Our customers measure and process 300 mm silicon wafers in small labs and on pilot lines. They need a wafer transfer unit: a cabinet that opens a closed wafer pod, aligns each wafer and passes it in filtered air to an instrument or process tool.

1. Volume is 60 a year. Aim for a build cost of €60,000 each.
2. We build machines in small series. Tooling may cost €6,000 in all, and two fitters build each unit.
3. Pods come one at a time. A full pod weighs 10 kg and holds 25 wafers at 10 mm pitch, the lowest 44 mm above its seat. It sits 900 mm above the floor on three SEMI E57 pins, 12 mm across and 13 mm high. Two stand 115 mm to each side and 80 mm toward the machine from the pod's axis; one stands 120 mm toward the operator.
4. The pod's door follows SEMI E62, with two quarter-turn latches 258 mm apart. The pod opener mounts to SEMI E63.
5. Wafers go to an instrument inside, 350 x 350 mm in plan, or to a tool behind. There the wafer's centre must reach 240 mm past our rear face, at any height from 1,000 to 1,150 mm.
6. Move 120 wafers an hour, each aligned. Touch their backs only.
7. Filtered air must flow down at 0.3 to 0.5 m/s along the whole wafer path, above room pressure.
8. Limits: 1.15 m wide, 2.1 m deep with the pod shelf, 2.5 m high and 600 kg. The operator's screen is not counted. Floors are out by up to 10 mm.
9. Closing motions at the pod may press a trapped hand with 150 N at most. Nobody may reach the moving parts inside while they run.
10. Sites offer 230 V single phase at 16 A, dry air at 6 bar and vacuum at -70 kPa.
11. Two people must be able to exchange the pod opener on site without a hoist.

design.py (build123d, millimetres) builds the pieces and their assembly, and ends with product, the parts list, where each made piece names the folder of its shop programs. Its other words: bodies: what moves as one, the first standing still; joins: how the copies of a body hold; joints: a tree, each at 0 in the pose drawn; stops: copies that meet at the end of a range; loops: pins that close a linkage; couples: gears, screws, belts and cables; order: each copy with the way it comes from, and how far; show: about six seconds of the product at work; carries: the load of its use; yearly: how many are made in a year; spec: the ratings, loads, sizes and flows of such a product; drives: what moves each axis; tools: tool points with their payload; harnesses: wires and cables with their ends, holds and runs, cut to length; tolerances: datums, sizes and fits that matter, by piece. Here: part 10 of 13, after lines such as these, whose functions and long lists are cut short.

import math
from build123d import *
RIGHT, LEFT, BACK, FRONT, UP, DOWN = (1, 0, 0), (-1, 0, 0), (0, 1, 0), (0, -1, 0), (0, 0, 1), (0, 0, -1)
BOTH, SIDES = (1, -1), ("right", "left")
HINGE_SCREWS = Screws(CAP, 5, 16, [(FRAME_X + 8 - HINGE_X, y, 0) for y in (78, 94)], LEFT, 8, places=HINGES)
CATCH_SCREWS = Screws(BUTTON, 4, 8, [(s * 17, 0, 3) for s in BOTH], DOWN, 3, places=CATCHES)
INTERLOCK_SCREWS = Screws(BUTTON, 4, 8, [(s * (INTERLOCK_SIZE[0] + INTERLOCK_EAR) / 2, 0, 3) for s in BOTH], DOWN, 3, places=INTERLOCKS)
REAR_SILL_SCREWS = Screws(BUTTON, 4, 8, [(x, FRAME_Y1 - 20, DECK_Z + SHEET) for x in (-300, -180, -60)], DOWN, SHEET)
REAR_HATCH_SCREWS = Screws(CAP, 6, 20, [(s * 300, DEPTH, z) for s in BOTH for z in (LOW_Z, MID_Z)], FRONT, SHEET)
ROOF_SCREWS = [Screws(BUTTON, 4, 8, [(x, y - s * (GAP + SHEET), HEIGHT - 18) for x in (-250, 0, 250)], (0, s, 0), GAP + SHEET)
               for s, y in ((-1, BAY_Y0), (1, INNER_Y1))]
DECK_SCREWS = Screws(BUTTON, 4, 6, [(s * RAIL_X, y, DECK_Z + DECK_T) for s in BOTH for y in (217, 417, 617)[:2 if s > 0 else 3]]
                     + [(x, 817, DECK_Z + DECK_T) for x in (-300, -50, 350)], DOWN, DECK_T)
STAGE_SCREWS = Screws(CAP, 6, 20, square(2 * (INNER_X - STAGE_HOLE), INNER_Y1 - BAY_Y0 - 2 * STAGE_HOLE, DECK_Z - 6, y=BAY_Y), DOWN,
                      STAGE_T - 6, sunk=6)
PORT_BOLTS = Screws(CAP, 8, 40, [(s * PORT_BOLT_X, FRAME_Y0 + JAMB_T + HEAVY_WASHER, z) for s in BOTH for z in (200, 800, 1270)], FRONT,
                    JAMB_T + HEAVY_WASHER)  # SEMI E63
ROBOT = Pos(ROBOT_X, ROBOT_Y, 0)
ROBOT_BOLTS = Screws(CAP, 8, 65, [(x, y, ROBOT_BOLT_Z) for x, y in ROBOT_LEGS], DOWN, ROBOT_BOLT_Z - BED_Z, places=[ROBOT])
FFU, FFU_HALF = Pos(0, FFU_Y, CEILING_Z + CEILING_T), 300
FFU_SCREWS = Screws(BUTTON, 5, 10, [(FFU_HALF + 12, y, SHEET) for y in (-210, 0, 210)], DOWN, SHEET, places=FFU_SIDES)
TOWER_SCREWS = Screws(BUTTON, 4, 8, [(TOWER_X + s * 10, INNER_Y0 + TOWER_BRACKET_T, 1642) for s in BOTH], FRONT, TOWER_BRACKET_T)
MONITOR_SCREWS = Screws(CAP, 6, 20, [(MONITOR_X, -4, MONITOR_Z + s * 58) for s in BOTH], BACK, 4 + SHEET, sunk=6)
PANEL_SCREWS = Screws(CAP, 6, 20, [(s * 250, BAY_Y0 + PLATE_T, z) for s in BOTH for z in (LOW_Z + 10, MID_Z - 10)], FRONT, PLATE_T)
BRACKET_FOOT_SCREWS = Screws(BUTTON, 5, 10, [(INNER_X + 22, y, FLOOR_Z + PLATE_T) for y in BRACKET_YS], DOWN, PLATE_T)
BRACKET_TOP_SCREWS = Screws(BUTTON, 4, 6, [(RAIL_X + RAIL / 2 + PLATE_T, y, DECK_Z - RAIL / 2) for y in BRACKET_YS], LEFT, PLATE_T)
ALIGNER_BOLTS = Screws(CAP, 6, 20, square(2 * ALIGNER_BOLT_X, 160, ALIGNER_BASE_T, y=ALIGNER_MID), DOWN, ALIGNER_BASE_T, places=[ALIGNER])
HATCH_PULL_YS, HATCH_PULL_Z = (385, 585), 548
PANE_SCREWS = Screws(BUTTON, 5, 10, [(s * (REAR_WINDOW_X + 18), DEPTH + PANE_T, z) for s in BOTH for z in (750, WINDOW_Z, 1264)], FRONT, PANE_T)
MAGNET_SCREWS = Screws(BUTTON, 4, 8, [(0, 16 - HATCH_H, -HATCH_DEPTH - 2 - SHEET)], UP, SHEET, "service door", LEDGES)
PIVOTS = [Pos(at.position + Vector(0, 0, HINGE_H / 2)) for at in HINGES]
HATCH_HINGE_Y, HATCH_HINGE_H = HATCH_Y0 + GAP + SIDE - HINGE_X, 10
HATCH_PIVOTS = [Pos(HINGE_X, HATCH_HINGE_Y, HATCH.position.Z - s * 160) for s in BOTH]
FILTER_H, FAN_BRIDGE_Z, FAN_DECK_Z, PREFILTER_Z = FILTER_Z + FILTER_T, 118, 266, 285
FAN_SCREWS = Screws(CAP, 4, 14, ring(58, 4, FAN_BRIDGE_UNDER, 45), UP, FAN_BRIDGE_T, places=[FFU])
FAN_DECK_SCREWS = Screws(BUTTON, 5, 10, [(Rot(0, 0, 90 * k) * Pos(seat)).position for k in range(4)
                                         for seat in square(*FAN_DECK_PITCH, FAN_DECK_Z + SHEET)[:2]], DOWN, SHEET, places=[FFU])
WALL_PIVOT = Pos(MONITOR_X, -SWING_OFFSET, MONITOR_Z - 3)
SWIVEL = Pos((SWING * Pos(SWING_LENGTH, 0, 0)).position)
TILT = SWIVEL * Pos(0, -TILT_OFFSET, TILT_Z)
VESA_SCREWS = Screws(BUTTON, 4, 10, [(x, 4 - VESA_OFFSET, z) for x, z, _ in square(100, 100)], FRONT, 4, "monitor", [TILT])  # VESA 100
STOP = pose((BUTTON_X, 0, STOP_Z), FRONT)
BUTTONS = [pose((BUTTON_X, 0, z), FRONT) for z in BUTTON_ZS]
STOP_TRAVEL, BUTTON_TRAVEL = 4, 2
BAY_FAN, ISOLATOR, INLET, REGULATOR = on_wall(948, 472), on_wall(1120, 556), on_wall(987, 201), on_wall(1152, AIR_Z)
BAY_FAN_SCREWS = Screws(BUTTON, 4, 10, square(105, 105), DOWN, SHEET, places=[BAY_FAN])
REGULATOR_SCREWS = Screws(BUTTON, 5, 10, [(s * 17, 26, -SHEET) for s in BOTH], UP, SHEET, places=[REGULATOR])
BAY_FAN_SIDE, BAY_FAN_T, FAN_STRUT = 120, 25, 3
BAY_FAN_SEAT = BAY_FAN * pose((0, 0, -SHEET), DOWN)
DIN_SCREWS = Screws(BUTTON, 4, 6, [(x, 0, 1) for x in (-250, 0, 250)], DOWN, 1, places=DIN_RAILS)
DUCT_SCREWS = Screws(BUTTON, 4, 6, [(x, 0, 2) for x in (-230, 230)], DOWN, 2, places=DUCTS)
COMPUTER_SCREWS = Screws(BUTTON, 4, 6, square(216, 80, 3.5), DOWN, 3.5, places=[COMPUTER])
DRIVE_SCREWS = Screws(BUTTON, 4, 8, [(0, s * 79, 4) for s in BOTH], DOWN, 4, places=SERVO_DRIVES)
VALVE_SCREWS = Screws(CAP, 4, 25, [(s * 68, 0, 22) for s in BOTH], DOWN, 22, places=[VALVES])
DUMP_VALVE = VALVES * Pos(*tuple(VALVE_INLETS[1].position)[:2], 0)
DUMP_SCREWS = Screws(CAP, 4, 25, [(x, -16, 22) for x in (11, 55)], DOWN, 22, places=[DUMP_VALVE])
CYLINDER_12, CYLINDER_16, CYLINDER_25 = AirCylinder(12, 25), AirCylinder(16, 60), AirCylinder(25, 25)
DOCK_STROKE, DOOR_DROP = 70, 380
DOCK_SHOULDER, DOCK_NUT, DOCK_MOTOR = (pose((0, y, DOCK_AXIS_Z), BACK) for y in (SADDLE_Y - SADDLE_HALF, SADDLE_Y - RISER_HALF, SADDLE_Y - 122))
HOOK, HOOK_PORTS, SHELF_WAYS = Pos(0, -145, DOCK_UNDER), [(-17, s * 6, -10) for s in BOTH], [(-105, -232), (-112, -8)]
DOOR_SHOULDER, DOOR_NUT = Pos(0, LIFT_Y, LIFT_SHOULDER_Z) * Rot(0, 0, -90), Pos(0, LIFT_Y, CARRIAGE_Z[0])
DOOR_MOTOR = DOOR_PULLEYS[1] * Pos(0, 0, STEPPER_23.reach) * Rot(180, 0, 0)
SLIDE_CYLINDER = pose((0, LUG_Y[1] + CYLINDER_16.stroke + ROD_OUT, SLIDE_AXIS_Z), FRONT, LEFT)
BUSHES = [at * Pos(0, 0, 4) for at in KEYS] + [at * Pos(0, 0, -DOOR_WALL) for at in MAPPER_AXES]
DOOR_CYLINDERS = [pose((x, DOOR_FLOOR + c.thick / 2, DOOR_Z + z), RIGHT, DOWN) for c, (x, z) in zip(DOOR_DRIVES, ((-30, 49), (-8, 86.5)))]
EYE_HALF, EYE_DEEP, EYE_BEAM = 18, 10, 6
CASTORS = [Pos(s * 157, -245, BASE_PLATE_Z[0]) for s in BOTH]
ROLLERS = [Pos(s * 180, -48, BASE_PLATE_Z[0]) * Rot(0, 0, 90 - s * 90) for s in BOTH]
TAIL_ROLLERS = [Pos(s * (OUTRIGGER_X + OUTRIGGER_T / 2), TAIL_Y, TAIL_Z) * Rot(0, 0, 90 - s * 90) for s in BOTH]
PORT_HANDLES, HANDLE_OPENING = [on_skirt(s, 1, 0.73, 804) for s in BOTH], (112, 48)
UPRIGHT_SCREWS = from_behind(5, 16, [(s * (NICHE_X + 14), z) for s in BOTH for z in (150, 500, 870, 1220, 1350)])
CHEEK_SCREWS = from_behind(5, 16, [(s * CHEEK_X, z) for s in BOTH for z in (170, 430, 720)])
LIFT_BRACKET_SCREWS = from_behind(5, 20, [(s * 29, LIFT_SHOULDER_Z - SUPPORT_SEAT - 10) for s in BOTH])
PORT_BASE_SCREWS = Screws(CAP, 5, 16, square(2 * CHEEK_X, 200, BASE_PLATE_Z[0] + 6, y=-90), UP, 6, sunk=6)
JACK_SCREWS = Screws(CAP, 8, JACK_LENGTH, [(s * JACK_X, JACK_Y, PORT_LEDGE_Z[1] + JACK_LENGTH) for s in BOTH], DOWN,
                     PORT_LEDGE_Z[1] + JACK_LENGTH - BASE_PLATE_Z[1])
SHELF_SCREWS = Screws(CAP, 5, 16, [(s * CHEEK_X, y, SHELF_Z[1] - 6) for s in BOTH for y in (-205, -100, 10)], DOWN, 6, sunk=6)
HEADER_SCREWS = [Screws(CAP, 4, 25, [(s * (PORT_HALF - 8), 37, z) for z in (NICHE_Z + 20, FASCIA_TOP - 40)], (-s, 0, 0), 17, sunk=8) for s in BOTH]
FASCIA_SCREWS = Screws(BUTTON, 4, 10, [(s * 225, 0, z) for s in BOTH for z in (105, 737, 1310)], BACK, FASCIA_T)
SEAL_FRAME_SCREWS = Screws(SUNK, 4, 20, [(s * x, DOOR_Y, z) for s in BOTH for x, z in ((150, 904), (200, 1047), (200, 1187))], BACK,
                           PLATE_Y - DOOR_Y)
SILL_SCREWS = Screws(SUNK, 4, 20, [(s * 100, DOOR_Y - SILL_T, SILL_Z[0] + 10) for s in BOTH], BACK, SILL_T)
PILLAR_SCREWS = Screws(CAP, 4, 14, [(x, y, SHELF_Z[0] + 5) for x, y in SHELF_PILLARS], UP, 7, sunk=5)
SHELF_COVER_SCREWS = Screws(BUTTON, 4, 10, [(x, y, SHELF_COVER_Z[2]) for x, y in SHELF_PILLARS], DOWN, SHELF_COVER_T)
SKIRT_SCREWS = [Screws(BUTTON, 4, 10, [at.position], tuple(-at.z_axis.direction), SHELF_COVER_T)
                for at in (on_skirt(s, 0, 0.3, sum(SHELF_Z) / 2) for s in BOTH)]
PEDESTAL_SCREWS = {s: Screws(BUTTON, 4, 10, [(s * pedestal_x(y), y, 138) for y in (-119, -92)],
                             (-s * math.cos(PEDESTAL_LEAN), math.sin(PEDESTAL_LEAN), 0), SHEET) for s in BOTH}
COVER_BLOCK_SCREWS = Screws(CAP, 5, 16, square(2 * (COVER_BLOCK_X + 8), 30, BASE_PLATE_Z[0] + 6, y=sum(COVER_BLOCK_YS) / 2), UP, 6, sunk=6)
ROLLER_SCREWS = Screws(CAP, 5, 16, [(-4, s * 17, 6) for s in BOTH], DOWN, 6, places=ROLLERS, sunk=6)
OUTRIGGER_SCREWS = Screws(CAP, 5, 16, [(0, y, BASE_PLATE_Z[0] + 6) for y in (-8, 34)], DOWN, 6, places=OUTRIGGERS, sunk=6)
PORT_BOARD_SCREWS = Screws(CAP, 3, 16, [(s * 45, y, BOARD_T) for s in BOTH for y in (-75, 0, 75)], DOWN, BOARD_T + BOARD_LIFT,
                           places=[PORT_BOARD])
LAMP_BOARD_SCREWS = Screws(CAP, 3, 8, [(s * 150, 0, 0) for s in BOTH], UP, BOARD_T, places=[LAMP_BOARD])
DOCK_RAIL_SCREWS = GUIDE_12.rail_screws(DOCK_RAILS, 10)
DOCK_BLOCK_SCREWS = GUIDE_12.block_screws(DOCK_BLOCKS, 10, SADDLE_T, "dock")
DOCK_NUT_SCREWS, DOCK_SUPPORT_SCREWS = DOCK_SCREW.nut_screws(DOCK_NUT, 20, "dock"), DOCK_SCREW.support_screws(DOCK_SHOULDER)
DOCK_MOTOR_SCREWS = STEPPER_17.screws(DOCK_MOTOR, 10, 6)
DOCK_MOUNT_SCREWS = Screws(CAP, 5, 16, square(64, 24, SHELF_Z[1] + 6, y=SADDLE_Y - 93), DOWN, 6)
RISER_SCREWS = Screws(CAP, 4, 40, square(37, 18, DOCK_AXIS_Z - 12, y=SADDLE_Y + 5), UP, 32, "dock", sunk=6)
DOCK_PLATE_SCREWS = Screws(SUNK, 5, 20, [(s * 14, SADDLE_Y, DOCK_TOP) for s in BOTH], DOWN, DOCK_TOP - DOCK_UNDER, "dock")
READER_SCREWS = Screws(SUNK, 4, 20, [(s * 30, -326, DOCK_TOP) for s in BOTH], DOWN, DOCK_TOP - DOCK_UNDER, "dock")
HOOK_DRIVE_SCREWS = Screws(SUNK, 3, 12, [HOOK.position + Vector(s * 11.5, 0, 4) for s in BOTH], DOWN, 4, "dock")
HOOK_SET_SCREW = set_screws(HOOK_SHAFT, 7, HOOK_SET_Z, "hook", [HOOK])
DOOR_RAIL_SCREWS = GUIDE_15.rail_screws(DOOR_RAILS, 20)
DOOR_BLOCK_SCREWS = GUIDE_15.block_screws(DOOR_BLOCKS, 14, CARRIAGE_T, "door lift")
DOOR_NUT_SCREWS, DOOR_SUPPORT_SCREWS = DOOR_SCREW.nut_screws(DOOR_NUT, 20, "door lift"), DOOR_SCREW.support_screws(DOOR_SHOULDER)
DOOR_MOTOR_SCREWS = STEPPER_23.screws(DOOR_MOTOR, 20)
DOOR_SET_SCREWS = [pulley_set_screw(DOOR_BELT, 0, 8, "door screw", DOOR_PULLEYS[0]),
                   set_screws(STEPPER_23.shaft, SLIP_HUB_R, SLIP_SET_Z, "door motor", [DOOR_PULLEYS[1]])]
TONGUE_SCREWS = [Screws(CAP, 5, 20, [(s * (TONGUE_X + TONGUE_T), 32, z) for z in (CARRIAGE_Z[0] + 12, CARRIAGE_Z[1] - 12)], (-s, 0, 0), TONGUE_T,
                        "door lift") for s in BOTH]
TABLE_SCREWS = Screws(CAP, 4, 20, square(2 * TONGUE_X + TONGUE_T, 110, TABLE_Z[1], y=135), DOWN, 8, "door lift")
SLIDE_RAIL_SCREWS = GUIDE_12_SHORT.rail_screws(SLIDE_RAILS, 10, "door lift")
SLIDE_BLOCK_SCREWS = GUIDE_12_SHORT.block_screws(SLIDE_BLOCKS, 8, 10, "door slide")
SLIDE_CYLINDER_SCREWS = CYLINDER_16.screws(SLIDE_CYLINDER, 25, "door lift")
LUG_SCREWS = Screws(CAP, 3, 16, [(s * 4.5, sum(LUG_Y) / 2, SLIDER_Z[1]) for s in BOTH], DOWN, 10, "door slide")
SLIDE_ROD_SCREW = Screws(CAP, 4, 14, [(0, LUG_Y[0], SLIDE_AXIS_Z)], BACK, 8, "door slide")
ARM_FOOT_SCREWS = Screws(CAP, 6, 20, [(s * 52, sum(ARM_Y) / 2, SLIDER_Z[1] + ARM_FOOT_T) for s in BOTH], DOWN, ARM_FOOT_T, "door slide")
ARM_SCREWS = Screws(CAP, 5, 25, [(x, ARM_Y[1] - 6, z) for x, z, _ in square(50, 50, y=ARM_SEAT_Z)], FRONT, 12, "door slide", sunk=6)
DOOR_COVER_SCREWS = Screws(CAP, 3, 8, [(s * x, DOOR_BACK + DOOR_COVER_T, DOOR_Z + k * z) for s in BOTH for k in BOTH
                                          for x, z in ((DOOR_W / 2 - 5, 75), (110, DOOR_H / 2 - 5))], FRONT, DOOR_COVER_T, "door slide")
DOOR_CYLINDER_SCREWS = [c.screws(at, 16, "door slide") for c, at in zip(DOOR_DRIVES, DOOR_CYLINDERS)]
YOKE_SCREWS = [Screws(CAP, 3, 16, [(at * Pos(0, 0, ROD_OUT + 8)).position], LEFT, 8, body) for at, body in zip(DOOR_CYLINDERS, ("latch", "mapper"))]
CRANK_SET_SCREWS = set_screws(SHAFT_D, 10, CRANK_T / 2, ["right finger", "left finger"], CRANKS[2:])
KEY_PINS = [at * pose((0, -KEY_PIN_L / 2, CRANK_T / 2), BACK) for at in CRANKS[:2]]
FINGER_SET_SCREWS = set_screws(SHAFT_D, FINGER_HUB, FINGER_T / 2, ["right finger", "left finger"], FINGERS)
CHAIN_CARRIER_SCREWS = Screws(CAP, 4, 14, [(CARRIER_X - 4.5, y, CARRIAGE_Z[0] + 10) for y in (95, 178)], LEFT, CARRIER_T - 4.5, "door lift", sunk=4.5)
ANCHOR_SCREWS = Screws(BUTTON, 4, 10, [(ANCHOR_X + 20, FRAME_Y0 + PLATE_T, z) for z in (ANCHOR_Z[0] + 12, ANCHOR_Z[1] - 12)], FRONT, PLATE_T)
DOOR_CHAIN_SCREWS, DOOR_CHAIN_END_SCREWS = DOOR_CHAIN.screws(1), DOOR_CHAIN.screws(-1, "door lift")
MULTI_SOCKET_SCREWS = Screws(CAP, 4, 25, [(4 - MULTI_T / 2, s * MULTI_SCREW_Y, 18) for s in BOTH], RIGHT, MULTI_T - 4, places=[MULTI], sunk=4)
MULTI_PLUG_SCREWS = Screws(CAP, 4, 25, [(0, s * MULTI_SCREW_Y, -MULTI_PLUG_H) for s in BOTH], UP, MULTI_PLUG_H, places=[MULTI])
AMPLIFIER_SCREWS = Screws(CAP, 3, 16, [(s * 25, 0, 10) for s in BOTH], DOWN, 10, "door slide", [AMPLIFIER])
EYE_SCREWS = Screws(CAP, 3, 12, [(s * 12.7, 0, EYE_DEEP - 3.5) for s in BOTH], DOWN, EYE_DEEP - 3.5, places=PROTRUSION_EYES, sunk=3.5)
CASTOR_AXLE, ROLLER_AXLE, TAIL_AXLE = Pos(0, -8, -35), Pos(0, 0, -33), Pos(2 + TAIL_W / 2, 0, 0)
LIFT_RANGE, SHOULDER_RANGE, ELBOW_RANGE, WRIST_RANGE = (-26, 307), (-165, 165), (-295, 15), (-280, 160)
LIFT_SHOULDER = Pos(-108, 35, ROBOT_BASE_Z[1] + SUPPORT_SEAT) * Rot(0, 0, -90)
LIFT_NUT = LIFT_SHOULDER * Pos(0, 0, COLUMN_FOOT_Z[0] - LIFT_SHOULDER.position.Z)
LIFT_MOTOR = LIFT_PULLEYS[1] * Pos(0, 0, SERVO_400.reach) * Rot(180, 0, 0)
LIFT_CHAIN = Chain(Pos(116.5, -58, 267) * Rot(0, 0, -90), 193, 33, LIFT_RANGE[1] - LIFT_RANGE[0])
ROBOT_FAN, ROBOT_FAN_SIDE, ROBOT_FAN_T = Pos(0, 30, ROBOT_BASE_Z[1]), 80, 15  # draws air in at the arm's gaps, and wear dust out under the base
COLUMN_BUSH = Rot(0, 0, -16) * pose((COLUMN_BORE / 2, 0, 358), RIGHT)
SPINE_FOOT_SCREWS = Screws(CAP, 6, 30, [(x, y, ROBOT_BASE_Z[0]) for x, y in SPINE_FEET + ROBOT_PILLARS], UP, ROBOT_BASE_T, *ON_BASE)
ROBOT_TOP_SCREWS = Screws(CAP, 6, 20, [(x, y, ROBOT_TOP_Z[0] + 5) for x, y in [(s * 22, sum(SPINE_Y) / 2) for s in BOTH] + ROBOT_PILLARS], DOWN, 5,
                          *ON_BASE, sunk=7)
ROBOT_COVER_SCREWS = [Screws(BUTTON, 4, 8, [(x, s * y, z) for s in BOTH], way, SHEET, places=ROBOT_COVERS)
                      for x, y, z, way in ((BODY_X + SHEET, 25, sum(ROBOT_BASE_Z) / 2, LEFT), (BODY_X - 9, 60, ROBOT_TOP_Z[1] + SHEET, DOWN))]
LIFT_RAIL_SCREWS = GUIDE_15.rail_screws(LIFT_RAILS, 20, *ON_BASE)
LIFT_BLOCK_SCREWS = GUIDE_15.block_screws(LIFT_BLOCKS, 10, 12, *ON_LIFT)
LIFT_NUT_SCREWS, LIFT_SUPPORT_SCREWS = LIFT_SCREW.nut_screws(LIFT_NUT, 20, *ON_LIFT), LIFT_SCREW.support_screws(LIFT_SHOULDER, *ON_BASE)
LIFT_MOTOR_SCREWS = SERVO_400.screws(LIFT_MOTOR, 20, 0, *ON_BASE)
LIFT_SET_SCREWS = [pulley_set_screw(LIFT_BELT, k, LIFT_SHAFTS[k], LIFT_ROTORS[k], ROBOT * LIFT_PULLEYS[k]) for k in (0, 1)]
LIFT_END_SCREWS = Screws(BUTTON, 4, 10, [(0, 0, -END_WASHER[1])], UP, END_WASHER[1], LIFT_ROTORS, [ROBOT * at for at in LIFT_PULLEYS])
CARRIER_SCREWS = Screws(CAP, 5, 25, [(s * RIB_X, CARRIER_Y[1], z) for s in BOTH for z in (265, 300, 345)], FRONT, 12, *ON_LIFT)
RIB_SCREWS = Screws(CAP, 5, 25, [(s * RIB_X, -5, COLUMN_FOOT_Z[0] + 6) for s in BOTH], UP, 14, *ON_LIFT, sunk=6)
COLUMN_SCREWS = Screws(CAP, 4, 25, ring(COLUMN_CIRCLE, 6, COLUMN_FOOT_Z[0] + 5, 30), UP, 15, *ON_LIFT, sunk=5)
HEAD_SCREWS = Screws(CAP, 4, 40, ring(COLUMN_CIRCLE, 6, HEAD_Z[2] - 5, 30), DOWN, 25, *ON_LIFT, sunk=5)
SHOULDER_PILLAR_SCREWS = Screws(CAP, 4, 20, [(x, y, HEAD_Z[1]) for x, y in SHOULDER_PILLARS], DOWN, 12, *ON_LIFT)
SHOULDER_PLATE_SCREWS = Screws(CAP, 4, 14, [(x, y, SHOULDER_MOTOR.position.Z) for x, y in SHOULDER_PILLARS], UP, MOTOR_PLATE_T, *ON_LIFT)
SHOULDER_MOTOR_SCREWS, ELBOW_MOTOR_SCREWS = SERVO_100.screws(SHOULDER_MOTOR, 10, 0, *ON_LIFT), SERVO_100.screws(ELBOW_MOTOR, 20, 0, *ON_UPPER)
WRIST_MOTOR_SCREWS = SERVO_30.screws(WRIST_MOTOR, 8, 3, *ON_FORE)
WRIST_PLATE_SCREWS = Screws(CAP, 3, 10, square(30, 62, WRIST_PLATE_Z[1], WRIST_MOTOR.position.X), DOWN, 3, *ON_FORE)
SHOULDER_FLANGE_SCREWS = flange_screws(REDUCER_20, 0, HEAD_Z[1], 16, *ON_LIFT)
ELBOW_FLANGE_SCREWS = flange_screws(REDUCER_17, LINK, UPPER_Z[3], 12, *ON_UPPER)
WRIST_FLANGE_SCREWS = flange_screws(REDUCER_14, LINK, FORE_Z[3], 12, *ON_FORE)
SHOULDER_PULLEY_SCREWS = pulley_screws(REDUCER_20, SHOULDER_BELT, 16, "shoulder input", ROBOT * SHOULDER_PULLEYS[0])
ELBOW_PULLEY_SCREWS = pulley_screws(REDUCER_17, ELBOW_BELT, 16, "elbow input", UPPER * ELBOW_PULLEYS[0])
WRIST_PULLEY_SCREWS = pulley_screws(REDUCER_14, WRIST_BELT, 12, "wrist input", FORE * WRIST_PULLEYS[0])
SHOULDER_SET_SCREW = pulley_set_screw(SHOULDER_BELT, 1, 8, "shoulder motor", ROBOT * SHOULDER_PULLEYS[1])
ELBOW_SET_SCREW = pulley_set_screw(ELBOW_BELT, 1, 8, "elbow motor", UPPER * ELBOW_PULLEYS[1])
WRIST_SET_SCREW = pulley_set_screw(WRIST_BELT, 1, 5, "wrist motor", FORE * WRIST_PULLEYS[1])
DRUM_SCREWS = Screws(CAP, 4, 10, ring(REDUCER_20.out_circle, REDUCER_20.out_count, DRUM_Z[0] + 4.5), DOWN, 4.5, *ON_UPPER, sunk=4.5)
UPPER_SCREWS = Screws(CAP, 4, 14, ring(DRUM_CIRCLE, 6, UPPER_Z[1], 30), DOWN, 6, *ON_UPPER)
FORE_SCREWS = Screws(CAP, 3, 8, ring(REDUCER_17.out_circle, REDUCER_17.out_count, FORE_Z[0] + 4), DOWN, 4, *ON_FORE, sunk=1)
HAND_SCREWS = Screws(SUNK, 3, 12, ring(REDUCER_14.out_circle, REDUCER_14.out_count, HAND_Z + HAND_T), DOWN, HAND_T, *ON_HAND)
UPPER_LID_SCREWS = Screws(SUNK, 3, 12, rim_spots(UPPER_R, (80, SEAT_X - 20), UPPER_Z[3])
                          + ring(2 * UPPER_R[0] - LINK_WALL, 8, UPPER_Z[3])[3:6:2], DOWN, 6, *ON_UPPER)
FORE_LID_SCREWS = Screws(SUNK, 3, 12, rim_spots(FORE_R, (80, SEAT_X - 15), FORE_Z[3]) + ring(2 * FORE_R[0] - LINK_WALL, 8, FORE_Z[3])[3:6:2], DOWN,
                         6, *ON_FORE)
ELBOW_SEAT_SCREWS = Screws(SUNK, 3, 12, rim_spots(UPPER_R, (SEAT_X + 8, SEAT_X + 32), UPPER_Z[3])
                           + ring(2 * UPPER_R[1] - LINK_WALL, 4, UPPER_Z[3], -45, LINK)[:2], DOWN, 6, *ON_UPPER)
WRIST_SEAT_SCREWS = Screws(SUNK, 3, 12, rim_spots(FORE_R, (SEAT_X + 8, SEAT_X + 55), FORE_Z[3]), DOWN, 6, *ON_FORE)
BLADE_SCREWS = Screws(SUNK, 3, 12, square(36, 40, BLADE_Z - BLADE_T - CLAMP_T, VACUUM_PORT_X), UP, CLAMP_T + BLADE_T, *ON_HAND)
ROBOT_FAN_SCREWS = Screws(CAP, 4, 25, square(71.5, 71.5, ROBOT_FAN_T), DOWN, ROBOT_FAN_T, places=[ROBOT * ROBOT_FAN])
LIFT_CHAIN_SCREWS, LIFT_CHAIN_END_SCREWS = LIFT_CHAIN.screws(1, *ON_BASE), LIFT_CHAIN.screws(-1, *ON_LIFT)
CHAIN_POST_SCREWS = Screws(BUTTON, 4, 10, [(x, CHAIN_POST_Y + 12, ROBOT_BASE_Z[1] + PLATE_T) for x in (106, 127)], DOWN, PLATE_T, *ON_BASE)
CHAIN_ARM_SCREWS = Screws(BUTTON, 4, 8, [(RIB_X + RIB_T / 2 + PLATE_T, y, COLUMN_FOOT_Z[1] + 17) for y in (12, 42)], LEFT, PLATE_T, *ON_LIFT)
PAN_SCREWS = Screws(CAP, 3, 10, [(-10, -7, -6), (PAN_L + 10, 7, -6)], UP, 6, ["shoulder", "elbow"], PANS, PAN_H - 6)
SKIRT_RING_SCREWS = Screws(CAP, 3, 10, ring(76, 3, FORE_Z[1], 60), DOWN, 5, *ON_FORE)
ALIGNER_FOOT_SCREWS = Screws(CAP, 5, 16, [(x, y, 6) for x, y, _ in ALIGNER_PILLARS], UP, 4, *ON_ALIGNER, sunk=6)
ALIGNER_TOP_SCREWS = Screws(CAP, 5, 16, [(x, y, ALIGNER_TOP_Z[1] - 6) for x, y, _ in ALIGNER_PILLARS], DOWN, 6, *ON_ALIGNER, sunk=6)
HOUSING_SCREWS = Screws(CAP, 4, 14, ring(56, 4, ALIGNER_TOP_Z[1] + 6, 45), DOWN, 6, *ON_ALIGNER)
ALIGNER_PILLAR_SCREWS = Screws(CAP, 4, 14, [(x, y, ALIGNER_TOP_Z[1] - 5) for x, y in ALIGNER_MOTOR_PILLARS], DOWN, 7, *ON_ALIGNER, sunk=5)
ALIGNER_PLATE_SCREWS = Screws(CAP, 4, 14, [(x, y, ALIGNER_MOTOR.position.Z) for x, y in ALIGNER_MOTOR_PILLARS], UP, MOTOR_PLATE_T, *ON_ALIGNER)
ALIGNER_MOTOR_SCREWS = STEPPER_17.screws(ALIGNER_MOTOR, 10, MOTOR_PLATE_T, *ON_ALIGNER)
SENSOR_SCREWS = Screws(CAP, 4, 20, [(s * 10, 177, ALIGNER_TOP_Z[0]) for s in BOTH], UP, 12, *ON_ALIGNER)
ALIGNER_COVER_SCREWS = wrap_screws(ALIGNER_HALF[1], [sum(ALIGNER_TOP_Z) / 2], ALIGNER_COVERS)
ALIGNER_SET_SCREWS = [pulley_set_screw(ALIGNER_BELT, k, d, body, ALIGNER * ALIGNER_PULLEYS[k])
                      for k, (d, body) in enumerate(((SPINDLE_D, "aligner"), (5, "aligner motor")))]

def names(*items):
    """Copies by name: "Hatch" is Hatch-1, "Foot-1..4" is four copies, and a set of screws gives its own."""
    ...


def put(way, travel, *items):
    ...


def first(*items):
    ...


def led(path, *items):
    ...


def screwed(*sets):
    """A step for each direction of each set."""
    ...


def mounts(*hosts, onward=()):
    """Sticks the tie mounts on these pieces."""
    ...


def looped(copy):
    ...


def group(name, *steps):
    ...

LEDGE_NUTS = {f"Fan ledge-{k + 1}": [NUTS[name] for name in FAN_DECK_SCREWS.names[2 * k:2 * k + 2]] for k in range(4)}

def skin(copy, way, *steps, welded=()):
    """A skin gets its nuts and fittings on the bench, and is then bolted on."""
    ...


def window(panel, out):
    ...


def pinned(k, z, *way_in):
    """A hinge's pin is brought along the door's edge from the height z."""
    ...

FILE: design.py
FRAME_STEPS = [
    group("frame", first("Base right tube"), put(LEFT, 100, "Base cross tube", "Cross tube-1"), put(LEFT, 100, "Base left tube"),
          put(FRONT, 150, "Base front tube"), put(BACK, 150, "Base rear tube"), put(DOWN, 50, "Port ledge-1..2"),
          put(DOWN, 50, "Floor plate", "Foot plate-1..4"),
          put(UP, 100, "Robot bed", "Front post", "Front left post", "Rear post", "Rear left post", "Mid post", "Mid left post", "Jamb-1..2"),
          put(RIGHT, 150, "Stage right tube", "Ceiling right tube"), put(LEFT, 150, "Stage left tube", "Ceiling left tube"),
          put(FRONT, 150, "Jamb stay-1..2", "Ceiling front tube", "Tube cap-1..2"), put(BACK, 150, "Stage rear tube", "Ceiling rear tube"),
          put(UP, 1100, "Stage cross tube"), put(UP, 1100, "Deck right rail", "Deck left rail", "Stage gusset-1..4"),
          put(UP, 400, "Cross tube-2"), put(UP, 400, "Ceiling plate", "Bulkhead"), put(UP, 100, "Top side tube-1..2"),
          put(UP, 100, "Top front tube", "Top rear tube", "Top cross tube"), put(FRONT, 80, "Cover boss-5..6"), put(BACK, 80, "Cover boss-1..4"),
          put(RIGHT, 60, "Lifting boss-1..2", "Interlock bracket", "Earth stud-4", "Earth stud-6"), put(LEFT, 60, "Lifting boss-3..4"),
          put(RIGHT, 60, "Band tab-1..2"), put(LEFT, 60, "Band tab-3..4"),
          put(LEFT, 20, "Earth stud-2"), put(FRONT, 20, "Sheet grommet-1"), put(BACK, 20, "Pressure pickup"), put(UP, 20, "Ceiling grommet-1..2"),
          *mounts("Mid post", "Front post", "Ceiling front tube", "Ceiling right tube", "Ceiling plate", "Front left post"),
          *mounts("Base front tube", onward=[(0, 120, 0), (0, 0, 200), (600, 0, 0)]), *mounts("Cross tube-1", onward=[(0, 0, 200), (600, 0, 0)]),
          put(DOWN, 30, "Foot nut-1..4"), put(DOWN, 60, "Foot-1..4")),
    first("@frame"),
]
ELECTRICAL_STEPS = [
    group("electrical plate", first("Electrical plate"), put(BACK, 80, "DIN rail-1..2", "Wiring duct-1..3", "Computer"),
          *screwed(DIN_SCREWS, DUCT_SCREWS, COMPUTER_SCREWS),
          put(BACK, 130, "Breaker-1..2", "Mains filter", "Contactor-1..2", "Safety relay", "Power supply", "Motion controller", "Stepper driver",
              "Terminal row", "Fuse row")),
    led([(0, 100, 0), (0, 0, 1700)], "@electrical plate"), led([(0, 200, 0), (0, 0, 1700)], PANEL_SCREWS),
    group("stage plate", first("Stage plate"), put(UP, 20, "Dowel-7..8"), *mounts("Stage plate")),
    led([(0, 0, 60), (0, -100, 0), (900, 0, 0)], "@stage plate"), *screwed(STAGE_SCREWS),
    group("drive bracket", first("Drive bracket"), put(LEFT, 50, "Lift servo drive", "Arm servo drive-1..2", "Wrist servo drive"),
          put(RIGHT, 80, "Valve manifold"), put(DUMP_VALVE.x_axis.direction, 30, "Dump valve"), *screwed(DRIVE_SCREWS, VALVE_SCREWS, DUMP_SCREWS),
          *mounts("Drive bracket")),
    led([(10, 0, 5), (0, 15, 0), (400, 0, 0)], "@drive bracket"), *screwed(BRACKET_FOOT_SCREWS, BRACKET_TOP_SCREWS),
]
SKIN_STEPS = [
    *skin("Front right cover-1", (1, -1, 0), put(UP, 20, "Front cover cap-1"), put(BACK, 10, "Seam gasket-1"),
          welded=[put(DOWN, 100, "Front cover cap-3")]),
    *skin("Front left cover-1", (-1, -1, 0), put(UP, 20, "Front cover cap-2"), put(BACK, 10, "Seam gasket-2"),
          welded=[put(DOWN, 100, "Front cover cap-4")]),
    *skin("Rear right cover-1", (1, 1, 0), put(UP, 20, "Rear cover cap-1"), put(FRONT, 10, "Seam gasket-3"), put(LEFT, 10, "Seam gasket-7"),
          welded=[put(DOWN, 100, "Rear cover cap-3")]),
    *skin("Rear left cover-1", (-1, 1, 0), put(UP, 20, "Rear cover cap-2"), put(FRONT, 10, "Seam gasket-4"), put(RIGHT, 10, "Seam gasket-8"),
          welded=[put(DOWN, 100, "Rear cover cap-4")]),
    *skin("Utility panel-1", RIGHT, put(LEFT, 100, "Utility tray"), put(LEFT, 60, "Bay fan", "Bay fan rotor"),
          put(RIGHT, 150, "Isolator", "Isolator handle"), put(RIGHT, 150, "Pressure switch-1..2"),
          put(RIGHT, 150, "Power inlet", "Bulkhead elbow-1"),
          group("regulator", first("Regulator", "Regulator knob", "Regulator bowl"), put(FRONT, 40, "Air link"), put(FRONT, 40, "Bulkhead elbow-2")),
          put(RIGHT, 150, "@regulator"), put(LEFT, 70, "Button nut-5", "Inlet nut", "Panel nut-1..2"), *screwed(BAY_FAN_SCREWS, REGULATOR_SCREWS),
          put(LEFT, 30, "Air tee-1..2", "Earth stud-1"), *mounts("Utility tray")),
    *skin("Left lower panel-1", LEFT, put(LEFT, 40, "Tool socket", "Host socket"), put(RIGHT, 40, "Panel nut-4", "Button nut-6"),
          *mounts("Left lower panel")),
    *skin("Left front panel-1", LEFT, *window("Left front panel", LEFT), put(BACK, 10, "Seam gasket-6")),
    *skin("Left rear panel-1", LEFT, *window("Left rear panel", LEFT)),
    *skin("Rear panel-1", BACK, put(BACK, 30, "Rear pane"), *screwed(PANE_SCREWS)),
    led([(0, 0, 100), (0, -300, 0), (900, 0, 0)], REAR_SILL_SCREWS),
    put(RIGHT, 100, "Well seal-1", "Top seal-1"), put(LEFT, 100, "Well seal-2", "Top seal-2"), put(BACK, 30, "Top seal-3"),
    put(BACK, 30, "Top seal-4"),
    *skin("Front band-1", FRONT, put(UP, 20, "Band cap-1")), *skin("Rear band-1", BACK, put(UP, 20, "Band cap-2")),
    *skin("Side band-1", RIGHT, put(RIGHT, 70, "Pressure display", "Band pull-1"), put(DOWN, 10, "Band gasket-1"), put(LEFT, 70, "Band plug-1")),
    *skin("Side band-2", LEFT, put(LEFT, 70, "Band pull-2..3"), put(DOWN, 10, "Band gasket-2"), put(RIGHT, 70, "Band plug-2")),
]
OUTFIT_STEPS = [
    group("filter unit", first("Fan bridge"), put(RIGHT, 50, "Filter cable wall"), put(BACK, 50, "Filter case wall-1"),
          put(LEFT, 50, "Filter case wall-2"), put(FRONT, 50, "Filter case wall-3"), put(DOWN, 120, "Filter clamp-1..4"),
          *[step for k, (ledge, nuts) in enumerate(LEDGE_NUTS.items(), 1)
            for step in (group(f"fan ledge {k}", first(ledge), put(DOWN, 25, *nuts)), put(UP, 60, f"@fan ledge {k}"))],
          put(RIGHT, 20, "Sheet grommet-2"), put(UP, 250, "Fan motor", "Impeller"), *screwed(FAN_SCREWS),
          group("fan deck", first("Fan deck"), put(DOWN, 30, "Inlet cone")), put(UP, 120, "@fan deck"), *screwed(FAN_DECK_SCREWS)),
    put(UP, 400, "Filter gasket"), put(UP, 400, "Main filter"), put(UP, 400, "@filter unit"), *screwed(FFU_SCREWS), put(UP, 60, "Prefilter"),
    group("roof", first("Roof cover"), put(DOWN, 40, "Roof gasket")), put(UP, 60, "@roof"),
    *[led([Vector(s.way) * -60, (0, 0, -450), (900, 0, 0)], s) for s in ROOF_SCREWS],
    put(UP, 80, "Tower bracket"), *screwed(TOWER_SCREWS),
    put(UP, 60, "Tower pole", "Tower buzzer", "Tower green lamp", "Tower amber lamp", "Tower red lamp", "Tower cap"),
    led([(0, 0, -12), (0, 40, 0), (0, 0, 60)], "Panel nut-3"),
    put(FRONT, 100, "Arm wall plate", "Swing arm", "Arm swivel", "Arm tilt plate"), *screwed(MONITOR_SCREWS), *mounts("Swing arm"),
    put(FRONT, 300, "Monitor", "Monitor screen"), *screwed(VESA_SCREWS),
    put(FRONT, 60, "Stop guard"), put(FRONT, 100, "Stop switch", "Stop mushroom"),
    put(FRONT, 100, "Button switch-1..3", "Off button", "On button", "Reset button"), led([(0, 300, 0), (300, 0, 0)], "Button nut-1..4"),
]

DOOR_STEPS = [
    put(RIGHT, 100, "Hinge arm-1..4", "Door catch-1..3", "Door interlock-1..3"), *screwed(HINGE_SCREWS, CATCH_SCREWS, INTERLOCK_SCREWS),
    led([(-130, 0, 0), (0, 600, 0)], "Earth nut-1"), led([(-65, 0, 0), (0, 200, 0)], "Earth nut-2"),
    put(RIGHT, 100, "Earth nut-4", "Earth nut-6"), led([(0, 200, 0), (0, 0, -150), (0, 400, 0)], "Duct cover-1"), put(BACK, 600, "Duct cover-2..3"),
    put(BACK, 100, "Electrical cover"), *screwed(REAR_HATCH_SCREWS),
    group("stage door", first("Stage door"), put(LEFT, 100, "Hinge eye-3..4", "Earth stud-5", "Interlock tongue-2"), put(LEFT, 100, "Earth nut-5"),
          *window("Stage door", RIGHT)),
    put(RIGHT, 100, "@stage door"), *[pinned(k, 1200, (-200, 0, 0), (0, -700, 0), (400, 0, 0)) for k in (2, 3)],
    group("service door", first("Service door"), put(LEFT, 100, "Hinge eye-1..2", "Hatch ledge-1..2", "Earth stud-3", "Interlock tongue-1"),
          put(LEFT, 100, "Hatch hinge-1..2"), *window("Service door", RIGHT),
          put(RIGHT, 40, "Hatch magnet-1..2"), *screwed(MAGNET_SCREWS), put(LEFT, 100, "Earth nut-3"), put(BACK, 10, "Seam gasket-5")),
    put(RIGHT, 100, "@service door"), *[pinned(k, 300, (0, 150, 0), (100, 0, 0)) for k in (0, 1)],
    group("hatch", first("Hatch"), put(LEFT, 50, "Interlock tongue-3", "Hinge eye-5..6")), put(RIGHT, 60, "@hatch"),
    *[led([(0, 0, 16), (-30, 0, 0), (0, 0, HATCH_PULL_Z - 16 - at.position.Z), (0, HATCH_PULL_YS[0] - HATCH_HINGE_Y, 0), (100, 0, 0)],
          f"Guide screw-{k}") for k, at in enumerate(HATCH_PIVOTS, 9)],
    put(RIGHT, 60, "Band pull-4..5"),
]
ROBOT_STEPS = [
    group("robot body", first("Robot base"), put(UP, 60, "Lift screw support", "Lift support rings"), put(UP, 60, "Lift motor", "Lift motor shaft"),
          *screwed(LIFT_SUPPORT_SCREWS, LIFT_MOTOR_SCREWS), put(DOWN, 20, "Motor nut M5-1..4"),
          put(UP, 30, "Robot fan", "Robot fan rotor"), *screwed(ROBOT_FAN_SCREWS), put(DOWN, 20, "Robot leg-1..4"), put(UP, 20, "Lift buffer-1"),
          group("lift axis", first("Robot spine"), put(FRONT, 60, "Lift rail-1..2"), *screwed(LIFT_RAIL_SCREWS), put(DOWN, 170, "Lift block-1..4"),
                put(FRONT, 60, "Home sensor-3..4"), put(FRONT, 40, "Sensor nut-3..4"),
                put(FRONT, 60, "Lift carrier"), *screwed(LIFT_BLOCK_SCREWS),
                group("column", first("Column foot"), put(UP, 60, "Column", "Column rib-1..2"), *screwed(COLUMN_SCREWS, RIB_SCREWS),
                      put(COLUMN_BUSH.z_axis.direction, 20, "Cable bush-2"), put(RIGHT, 40, "Chain arm"), *screwed(CHAIN_ARM_SCREWS),
                      put(DOWN, 520, "Lift screw", "Lift nut"), *screwed(LIFT_NUT_SCREWS)),
                put(FRONT, 100, "@column"), *screwed(CARRIER_SCREWS)),
          put(UP, 200, "@lift axis"), put(UP, 500, "Robot pillar-1..2"), *screwed(SPINE_FOOT_SCREWS),
          put(BACK, 10, "Lift screw key"), put(DOWN, 40, "Lift screw pulley", "Lift motor pulley"),
          put(DOWN, 20, "End washer-1..2"), *screwed(LIFT_END_SCREWS, *LIFT_SET_SCREWS), looped("Lift belt"),
          put(RIGHT, 60, "Chain post"), *screwed(CHAIN_POST_SCREWS), *mounts("Chain post", "Chain arm", "Robot spine"),
          group("lift chain", first("Lift chain"), put(-LIFT_CHAIN.at.x_axis.direction, 20, "Chain end-2")), put(RIGHT, 60, "@lift chain"),
          *screwed(LIFT_CHAIN_SCREWS, LIFT_CHAIN_END_SCREWS),
          group("robot top", first("Robot top"), put(DOWN, 20, "Lift buffer-2")),
          put(UP, 60, "@robot top"), *screwed(ROBOT_TOP_SCREWS), put(UP, 30, "Lift bearing", "Lift bearing inner"),
          group("shoulder drive", first("Column head"), put(UP, 80, "Shoulder reducer", "Shoulder output", "Shoulder input"),
                put(DOWN, 50, "Shoulder pulley", "Motor pillar-1..2"),
                *screwed(SHOULDER_FLANGE_SCREWS, SHOULDER_PULLEY_SCREWS, SHOULDER_PILLAR_SCREWS),
                group("shoulder motor", first("Shoulder motor plate"), put(DOWN, 50, "Arm motor-1", "Arm motor shaft"),
                      put(UP, 30, "Small pulley-2"), *screwed(SHOULDER_MOTOR_SCREWS, SHOULDER_SET_SCREW), *mounts("Arm motor-1")),
                put(DOWN, 60, "@shoulder motor"), looped("Shoulder belt"), *screwed(SHOULDER_PLATE_SCREWS)),
          put(UP, 200, "@shoulder drive"), *screwed(HEAD_SCREWS),
          put(RIGHT, 200, "Robot cover-1"), put(LEFT, 200, "Robot cover-2"), *screwed(*ROBOT_COVER_SCREWS)),
    led([(0, 0, 50), (-40, -150, 0), (0, 0, 510), (700, 0, 0)], "@robot body"),
    *[led([(0, 0, ROBOT_BOLTS.length + 2), (0, -280, 0), (600, 0, 0)], copies) for copies in ("Heavy washer-1..4", ROBOT_BOLTS)],
]
ARM_STEPS = [
    *[led([(0, 0, 100), (0, 150, 0), (900, 0, 0)], copies) for copies in ("Rear deck", "Front deck", DECK_SCREWS)],
    put(UP, 20, "Stop pin-1"), put(UP, 100, "Shoulder drum"), *screwed(DRUM_SCREWS), put(UP, 170, "Shoulder guard tube"),
    group("arm", first("Upper arm"), put(DOWN, 50, "Arm motor-2", "Arm motor shaft-2"), *screwed(ELBOW_MOTOR_SCREWS),
          put(UP, 70, "Motor nut M4-5..8"), put(UP, 70, "Small pulley-3"), *screwed(ELBOW_SET_SCREW), *mounts("Arm motor-2", "Upper arm"),
          group("elbow seat", first("Elbow seat"), put(UP, 20, "Stop pin-2")), put(UP, 30, "@elbow seat"), *screwed(ELBOW_SEAT_SCREWS),
          group("elbow reducer", first("Elbow reducer", "Elbow output", "Elbow input"), put(DOWN, 30, "Elbow pulley"), *screwed(ELBOW_PULLEY_SCREWS)),
          put(UP, 80, "@elbow reducer"), looped("Elbow belt"), *screwed(ELBOW_FLANGE_SCREWS),
          group("forearm", first("Forearm"), put(DOWN, 30, "Elbow skirt"), *screwed(SKIRT_RING_SCREWS)), put(UP, 40, "@forearm"),
          *screwed(FORE_SCREWS), put(UP, 120, "Elbow guard tube"), *mounts("Forearm"),
          group("wrist motor", first("Wrist motor plate"), put(UP, 30, "Wrist motor", "Wrist motor shaft"), put(DOWN, 30, "Wrist motor pulley"),
                *screwed(WRIST_MOTOR_SCREWS, WRIST_SET_SCREW)),
          put(UP, 60, "@wrist motor"), *screwed(WRIST_PLATE_SCREWS), put(UP, 30, "Wrist seat"), *screwed(WRIST_SEAT_SCREWS),
          group("wrist reducer", first("Wrist reducer", "Wrist output", "Wrist input"), put(DOWN, 30, "Wrist pulley"), *screwed(WRIST_PULLEY_SCREWS)),
          put(UP, 80, "@wrist reducer"), looped("Wrist belt"), *screwed(WRIST_FLANGE_SCREWS), put(UP, 30, "Forearm lid"),
          *screwed(FORE_LID_SCREWS), put(DOWN, 20, "Cable pan-1"), put(DOWN, 25, *PAN_SCREWS.names[:2])),
    put(UP, 120, "@arm"), *screwed(UPPER_SCREWS), led([(0, 0, 10), (200, -150, 0)], "Upper arm lid"), *screwed(UPPER_LID_SCREWS),
    group("hand", first("Hand"), put(UP, 20, "Air elbow-1"), put(DOWN, 10, "Blade seal"), put(DOWN, 30, "Blade"),
          put(DOWN, 30, "Blade skin"), put(DOWN, 30, "Blade clamp"), *screwed(BLADE_SCREWS)),
    put(UP, 80, "@hand"), *screwed(HAND_SCREWS),
    group("vacuum shaft", first("Vacuum shaft"), put(DOWN, 20, "Wrist union", "Wrist union stem")),
    led([(0, 0, -110), (0, -120, 0), (700, 0, 0)], "@vacuum shaft"), put(UP, 20, "Vacuum shaft nut"), put(UP, 20, "Air elbow-2"),
    *[led([(0, 0, -90), (0, -120, 0), (700, 0, 0)], *copies) for copies in (["Cable pan-2"], PAN_SCREWS.names[2:])], put(UP, 60, "Wafer"),
]
ALIGNER_STEPS = [
    group("aligner", first("Aligner top"),
          group("spindle", first("Spindle housing"), put(UP, 30, "Spindle bearing-2", "Spindle bearing inner-2"),
                put(DOWN, 30, "Spindle bearing-1", "Spindle bearing inner-1"), put(UP, 100, "Spindle")),
          put(UP, 80, "@spindle"), put(UP, 40, "Edge sensor"), put(DOWN, 40, "Spindle spacer", "Motor pillar-3..4"), put(DOWN, 40, "Spindle pulley"),
          *screwed(HOUSING_SCREWS, SENSOR_SCREWS, ALIGNER_PILLAR_SCREWS, ALIGNER_SET_SCREWS[0]), put(UP, 30, "Chuck"),
          group("aligner motor", first("Aligner motor plate"), put(DOWN, 40, "Stepper motor-2", "Stepper motor shaft-2"),
                put(UP, 30, "Aligner motor pulley"),
                *screwed(ALIGNER_MOTOR_SCREWS, ALIGNER_SET_SCREWS[1])),
          put(DOWN, 60, "@aligner motor"), looped("Aligner belt"), *screwed(ALIGNER_PLATE_SCREWS), put(DOWN, 40, "Rotary union", "Rotary union stem"),
          put(DOWN, 40, "Aligner pillar-1..4"), put(DOWN, 40, "Aligner base"), *screwed(ALIGNER_TOP_SCREWS, ALIGNER_FOOT_SCREWS),
          put(RIGHT, 100, "Aligner cover-1"), put(LEFT, 100, "Aligner cover-2"), *screwed(*ALIGNER_COVER_SCREWS)),
    led([(0, 0, 30), (0, -30, 0), (850, 0, 0)], "@aligner"), *screwed(ALIGNER_BOLTS),
]
PORT_STEPS = [
    group("load port", first("Port plate"), put(FRONT, 60, "Lift rail-3..4"), *screwed(DOOR_RAIL_SCREWS), put(UP, 80, "Lift block-5..6"),
          put(FRONT, 30, "Protrusion sensor", "Protrusion reflector"), put(BACK, 30, "Chain anchor"),
          *screwed(EYE_SCREWS, ANCHOR_SCREWS), *mounts("Chain anchor"), put(LEFT, 30, "Hose socket"), *screwed(MULTI_SOCKET_SCREWS),
          put(BACK, 30, "Port supply socket", "Port bus socket"),
          group("door carriage", first("Door carriage"), put(BACK, 60, "Tongue-1..2"), *screwed(*TONGUE_SCREWS),
                put(DOWN, 200, "Door screw", "Door nut"), *screwed(DOOR_NUT_SCREWS)),
          put(FRONT, 220, "@door carriage"), *screwed(DOOR_BLOCK_SCREWS), put(FRONT, 60, "Stop post-3..4"),
          group("lift drive", first("Lift bracket"), put(UP, 50, "Port screw support-2", "Port support rings-2"),
                put(UP, 50, "Door motor", "Door motor shaft"),
                *screwed(DOOR_SUPPORT_SCREWS, DOOR_MOTOR_SCREWS), put(DOWN, 20, "Motor nut M4-1..4")),
          put(DOWN, 70, "@lift drive"), *screwed(LIFT_BRACKET_SCREWS), put(DOWN, 30, "Small pulley-1", "Door motor pulley"),
          *screwed(*DOOR_SET_SCREWS), looped("Door belt"),
          group("board cheek", first("Left cheek"), put(RIGHT, 30, "Board spacer-1..6"), put(RIGHT, 30, "Port board"), *screwed(PORT_BOARD_SCREWS),
                put(RIGHT, 60, "Home sensor-2", "Home sensor-5"), put(RIGHT, 60, "Sensor nut-2", "Sensor nut-5")),
          put(FRONT, 30, "Dowel-1..4"), put(FRONT, 100, "@board cheek"), put(FRONT, 100, "Right cheek"), *screwed(CHEEK_SCREWS),
          group("port base", first("Port base"), put(UP, 30, "Right cover block", "Left cover block"), *screwed(COVER_BLOCK_SCREWS, JACK_SCREWS),
                put(DOWN, 40, "Castor-1..2", "Castor wheel-1..2"), put(DOWN, 40, "Roller block-1..2", "Roller wheel-1..2"), *screwed(ROLLER_SCREWS),
                put(DOWN, 40, "Outrigger-1..2"), *screwed(OUTRIGGER_SCREWS),
                *[put(at.x_axis.direction, 20, f"Tail roller stud-{k}", f"Tail roller-{k}") for k, at in enumerate(TAIL_ROLLERS, 1)]),
          put(DOWN, 100, "@port base"), *screwed(PORT_BASE_SCREWS),
          group("shelf", first("Shelf plate"), put(UP, 40, "Dock rail-1..2"), *screwed(DOCK_RAIL_SCREWS), put(FRONT, 100, "Rail block-1..4"),
                put(UP, 60, "Home sensor-1"), put(UP, 30, "Sensor nut-1"),
                group("saddle", first("Dock saddle"), put(UP, 30, "Dock riser"), put(FRONT, 150, "Dock screw", "Dock nut"),
                      *screwed(RISER_SCREWS, DOCK_NUT_SCREWS)),
                put(UP, 60, "@saddle"), *screwed(DOCK_BLOCK_SCREWS),
                group("dock drive", first("Dock motor mount"), put(BACK, 50, "Port screw support-1", "Port support rings-1"),
                      put(UP, 50, "Dock coupling"),
                      put(FRONT, 50, "Stepper motor-1", "Stepper motor shaft"), *screwed(DOCK_SUPPORT_SCREWS),
                      *[led([(0, DOCK_MOTOR_SCREWS.length + 1, 0), (math.copysign(60, at.position.X), 0, 0)], name)
                        for name, at in zip(DOCK_MOTOR_SCREWS.names, DOCK_MOTOR_SCREWS.places)]),
                put(FRONT, 80, "@dock drive"), put(UP, 50, "Stop post-1..2", "Shelf pillar-1..4"), *screwed(DOCK_MOUNT_SCREWS, PILLAR_SCREWS),
                *mounts("Shelf plate", "Dock saddle", "Dock riser")),
          put(UP, 40, "@shelf"), *screwed(SHELF_SCREWS), *mounts("Port plate"), put(UP, 30, "Door bearing", "Door bearing inner"),
          led([(0, -EYE_DEEP - 2, 0), (0, 0, 560)], "Seal frame"), *screwed(SEAL_FRAME_SCREWS), put(UP, 60, "Port sill"), *screwed(SILL_SCREWS),
          group("niche", first("Port header"), put(BACK, 40, "Lamp board"), *screwed(LAMP_BOARD_SCREWS),
                put(FRONT, 60, "Right upright", "Left upright"),
                *screwed(*HEADER_SCREWS), put(FRONT, 30, "Fascia"), *screwed(FASCIA_SCREWS)),
          put(FRONT, 600, "@niche"), *screwed(UPRIGHT_SCREWS),
          group("door slide", first("Slide table"), put(UP, 30, "Slide rail-1..2"), *screwed(SLIDE_RAIL_SCREWS), put(FRONT, 90, "Rail block-5..8"),
                put(DOWN, 40, "Slide cylinder", "Slide piston"), put(FRONT, 30, "Slide lug"), *screwed(SLIDE_CYLINDER_SCREWS, SLIDE_ROD_SCREW),
                put(DOWN, 20, "Speed controller-5..6")),
          put(RIGHT, 60, "Chain carrier"), *screwed(CHAIN_CARRIER_SCREWS), *mounts("Chain carrier"),
          group("door chain", first("Door chain"), put(LEFT, 20, "Chain end-1")), put(BACK, 60, "@door chain"),
          *screwed(DOOR_CHAIN_SCREWS, DOOR_CHAIN_END_SCREWS),
          put(BACK, 200, "@door slide"), *screwed(TABLE_SCREWS), put(UP, 30, "Slider"), *screwed(SLIDE_BLOCK_SCREWS, LUG_SCREWS),
          group("port door", first("Port door"), put(BACK, 30, "Dowel-5..6"), *mounts("Port door"),
                put(FRONT, 30, "Door bush-1..2", "Suction pad-1..2"), put(UP, 30, "Door bush-3..4"),
                put(FRONT, 40, "Latch key-1..2", "Door pin-1..2"), put(BACK, 60, "Crank-1..4"),
                *[put(at.z_axis.direction, 22, f"Key pin-{k}") for k, at in enumerate(KEY_PINS, 1)], put(UP, 40, "Mapper shaft-1..2"),
                put(UP, 30, "Mapper finger", "Cranked finger"),
                put(FRONT, 10, "Beam head-1"), put(BACK, 10, "Beam head-2"), put(DOWN, 20, "Cable bush"),
                *screwed(CRANK_SET_SCREWS, FINGER_SET_SCREWS), put(BACK, 60, "Latch yoke"), led([(0, 2.5, 0), (0, 0, -8), (0, 60, 0)], "Mapper yoke"),
                put(BACK, 60, "Guide screw-5..8"), put(BACK, 60, "Latch cylinder", "Latch piston", "Mapper cylinder", "Mapper piston"),
                *screwed(*DOOR_CYLINDER_SCREWS, *YOKE_SCREWS), put(BACK, 50, "Speed controller-1..4", "Beam amplifier"),
                *screwed(AMPLIFIER_SCREWS),
                put(BACK, 30, "Door arm"), *screwed(ARM_SCREWS), put(BACK, 30, "Door cover"), *screwed(DOOR_COVER_SCREWS)),
          group("pedestal", first("Pedestal front"), put(BACK, 30, "Right pedestal cover", "Left pedestal cover"), put(FRONT, 30, "Service cap")),
          put(FRONT, 560, "@pedestal"), *screwed(*PEDESTAL_SCREWS.values()),
          group("shelf cover", first("Shelf cover"), put(UP, 50, "Tag window", "Load key", "Docked sensor"), put(DOWN, 50, "Sensor nut-6"),
                *[put(at.z_axis.direction, 50, f"Port handle-{k + 1}") for k, at in enumerate(PORT_HANDLES)]),
          put(UP, 150, "@shelf cover"), *screwed(SHELF_COVER_SCREWS, *SKIRT_SCREWS),
          group("dock plate", first("Dock plate"), put(UP, 40, "Pod pin-1..3", "Seat switch-1..4", "Info pad switch-1..4"),
                put(DOWN, 40, "Tag reader"),
                put(DOWN, 50, "Hook actuator", "Hook actuator shaft"), *screwed(READER_SCREWS, HOOK_DRIVE_SCREWS), put(UP, 30, "Hook"),
                *screwed(HOOK_SET_SCREW), led([(-10, 0, 0), (0, 0, -30)], "Air fitting-1..2"), *mounts("Dock plate")),
          put(UP, 60, "@dock plate"), *screwed(DOCK_PLATE_SCREWS), put(BACK, 200, "@port door"), *screwed(ARM_FOOT_SCREWS)),
    put(FRONT, 400, "@load port"), *[led([(0, 250, 0), (800, 0, 0)], copies) for copies in ("Heavy washer-5..10", PORT_BOLTS)],
    *[led([(0, 0, -30), (0, 200, 0), (800, 0, 0)], copies) for copies in ("Hose plug", MULTI_PLUG_SCREWS)],
]


# ======================================================================================================================
# Axes
# ======================================================================================================================
def joint(kind, name, on, at, axis, span=None, moves=None, **more):
    at = at.position if isinstance(at, Location) else at
    return {"name": name, "type": kind, "on": on, "moves": moves or name, "at": list(at), "axis": list(axis),
            **({"range": list(span)} if span else {}), **more}


def stop(name, at, *pair):
    return {"joint": name, "at": at, "between": names(*pair)}


def drive(name, fixed, moving, rated, peak, speed, brake=False):
    return {"joint": name, "by": names(fixed, moving), "rated": rated, "peak": peak, "speed": speed, "brake": brake}


CAPS = ("Off button", "On button", "Reset button")
JOINTS = [
    joint("hinge", "service door", "frame", PIVOTS[0], DOWN, (0, 90), holds_by=names("Door catch-1", "Service door")),
    joint("hinge", "stage door", "frame", PIVOTS[2], UP, (0, 90), holds_by=names("Door catch-3", "Stage door")),
    joint("hinge", "hatch", "service door", HATCH_PIVOTS[0], DOWN, (0, 90), holds_by=names("Hatch magnet-1", "Hatch")),
    joint("hinge", "swing arm", "frame", WALL_PIVOT, UP, (0, 100), holds_by=names("Arm wall plate", "Swing arm")),
    joint("hinge", "swivel", "swing arm", SWIVEL, UP, (-90, 5), holds_by=names("Swing arm", "Arm swivel")),
    joint("hinge", "monitor", "swivel", TILT, RIGHT, (-5, 20), holds_by=names("Arm swivel", "Arm tilt plate")),
    joint("slide", "stop button", "frame", STOP, BACK, (0, STOP_TRAVEL), holds_by=names("Stop switch", "Stop mushroom")),
    *[joint("slide", cap.lower(), "frame", at, BACK, (0, BUTTON_TRAVEL), holds_by=names(f"Button switch-{k + 1}", cap))
      for k, (cap, at) in enumerate(zip(CAPS, BUTTONS))],
    joint("hinge", "isolator", "frame", ISOLATOR, RIGHT, (0, 90), holds_by=names("Isolator", "Isolator handle")),
    joint("hinge", "impeller", "frame", FFU * Pos(0, 0, FAN_BRIDGE_Z + 45), UP),
    joint("hinge", "bay fan", "frame", BAY_FAN_SEAT * Pos(0, 0, BAY_FAN_T / 2), LEFT),
    *[joint("hinge", f"{side} {kind}", "frame", at * axle, RIGHT)
      for kind, places, axle in (("castor", CASTORS, CASTOR_AXLE), ("roller", ROLLERS, ROLLER_AXLE), ("tail roller", TAIL_ROLLERS, TAIL_AXLE))
      for side, at in zip(SIDES, places)],
    # load port
    joint("slide", "dock", "frame", DOCK_NUT, BACK, (0, DOCK_STROKE)),
    joint("hinge", "dock screw", "frame", DOCK_SHOULDER, BACK),
    joint("hinge", "hook", "dock", HOOK, UP, (0, 90)),
    joint("slide", "door lift", "frame", DOOR_NUT, UP, (-DOOR_DROP, 0), after={"door slide": CYLINDER_16.stroke}),
    joint("hinge", "door screw", "frame", DOOR_SHOULDER, UP),
    joint("hinge", "door motor", "frame", DOOR_MOTOR, UP),
    joint("slide", "door slide", "door lift", SLIDE_CYLINDER, BACK, (0, CYLINDER_16.stroke)),
    joint("slide", "latch", "door slide", DOOR_CYLINDERS[0], RIGHT, (0, CYLINDER_25.stroke)),
    joint("slide", "mapper", "door slide", DOOR_CYLINDERS[1], RIGHT, (0, CYLINDER_12.stroke),
          after={"door slide": CYLINDER_16.stroke, "door lift": -30}),
    *[joint("hinge", f"{side} key", "door slide", at, BACK) for side, at in zip(SIDES, BUSHES[:2])],
    *[joint("hinge", f"{side} finger", "door slide", at, UP) for side, at in zip(SIDES, BUSHES[2:])],
    # robot and aligner
    joint("slide", "lift", "frame", ROBOT * LIFT_NUT, UP, LIFT_RANGE),
    joint("hinge", "robot fan", "frame", ROBOT * ROBOT_FAN * Pos(0, 0, ROBOT_FAN_T / 2), UP),
    joint("hinge", "lift screw", "frame", ROBOT * LIFT_SHOULDER, UP),
    joint("hinge", "lift motor", "frame", ROBOT * LIFT_MOTOR, UP),
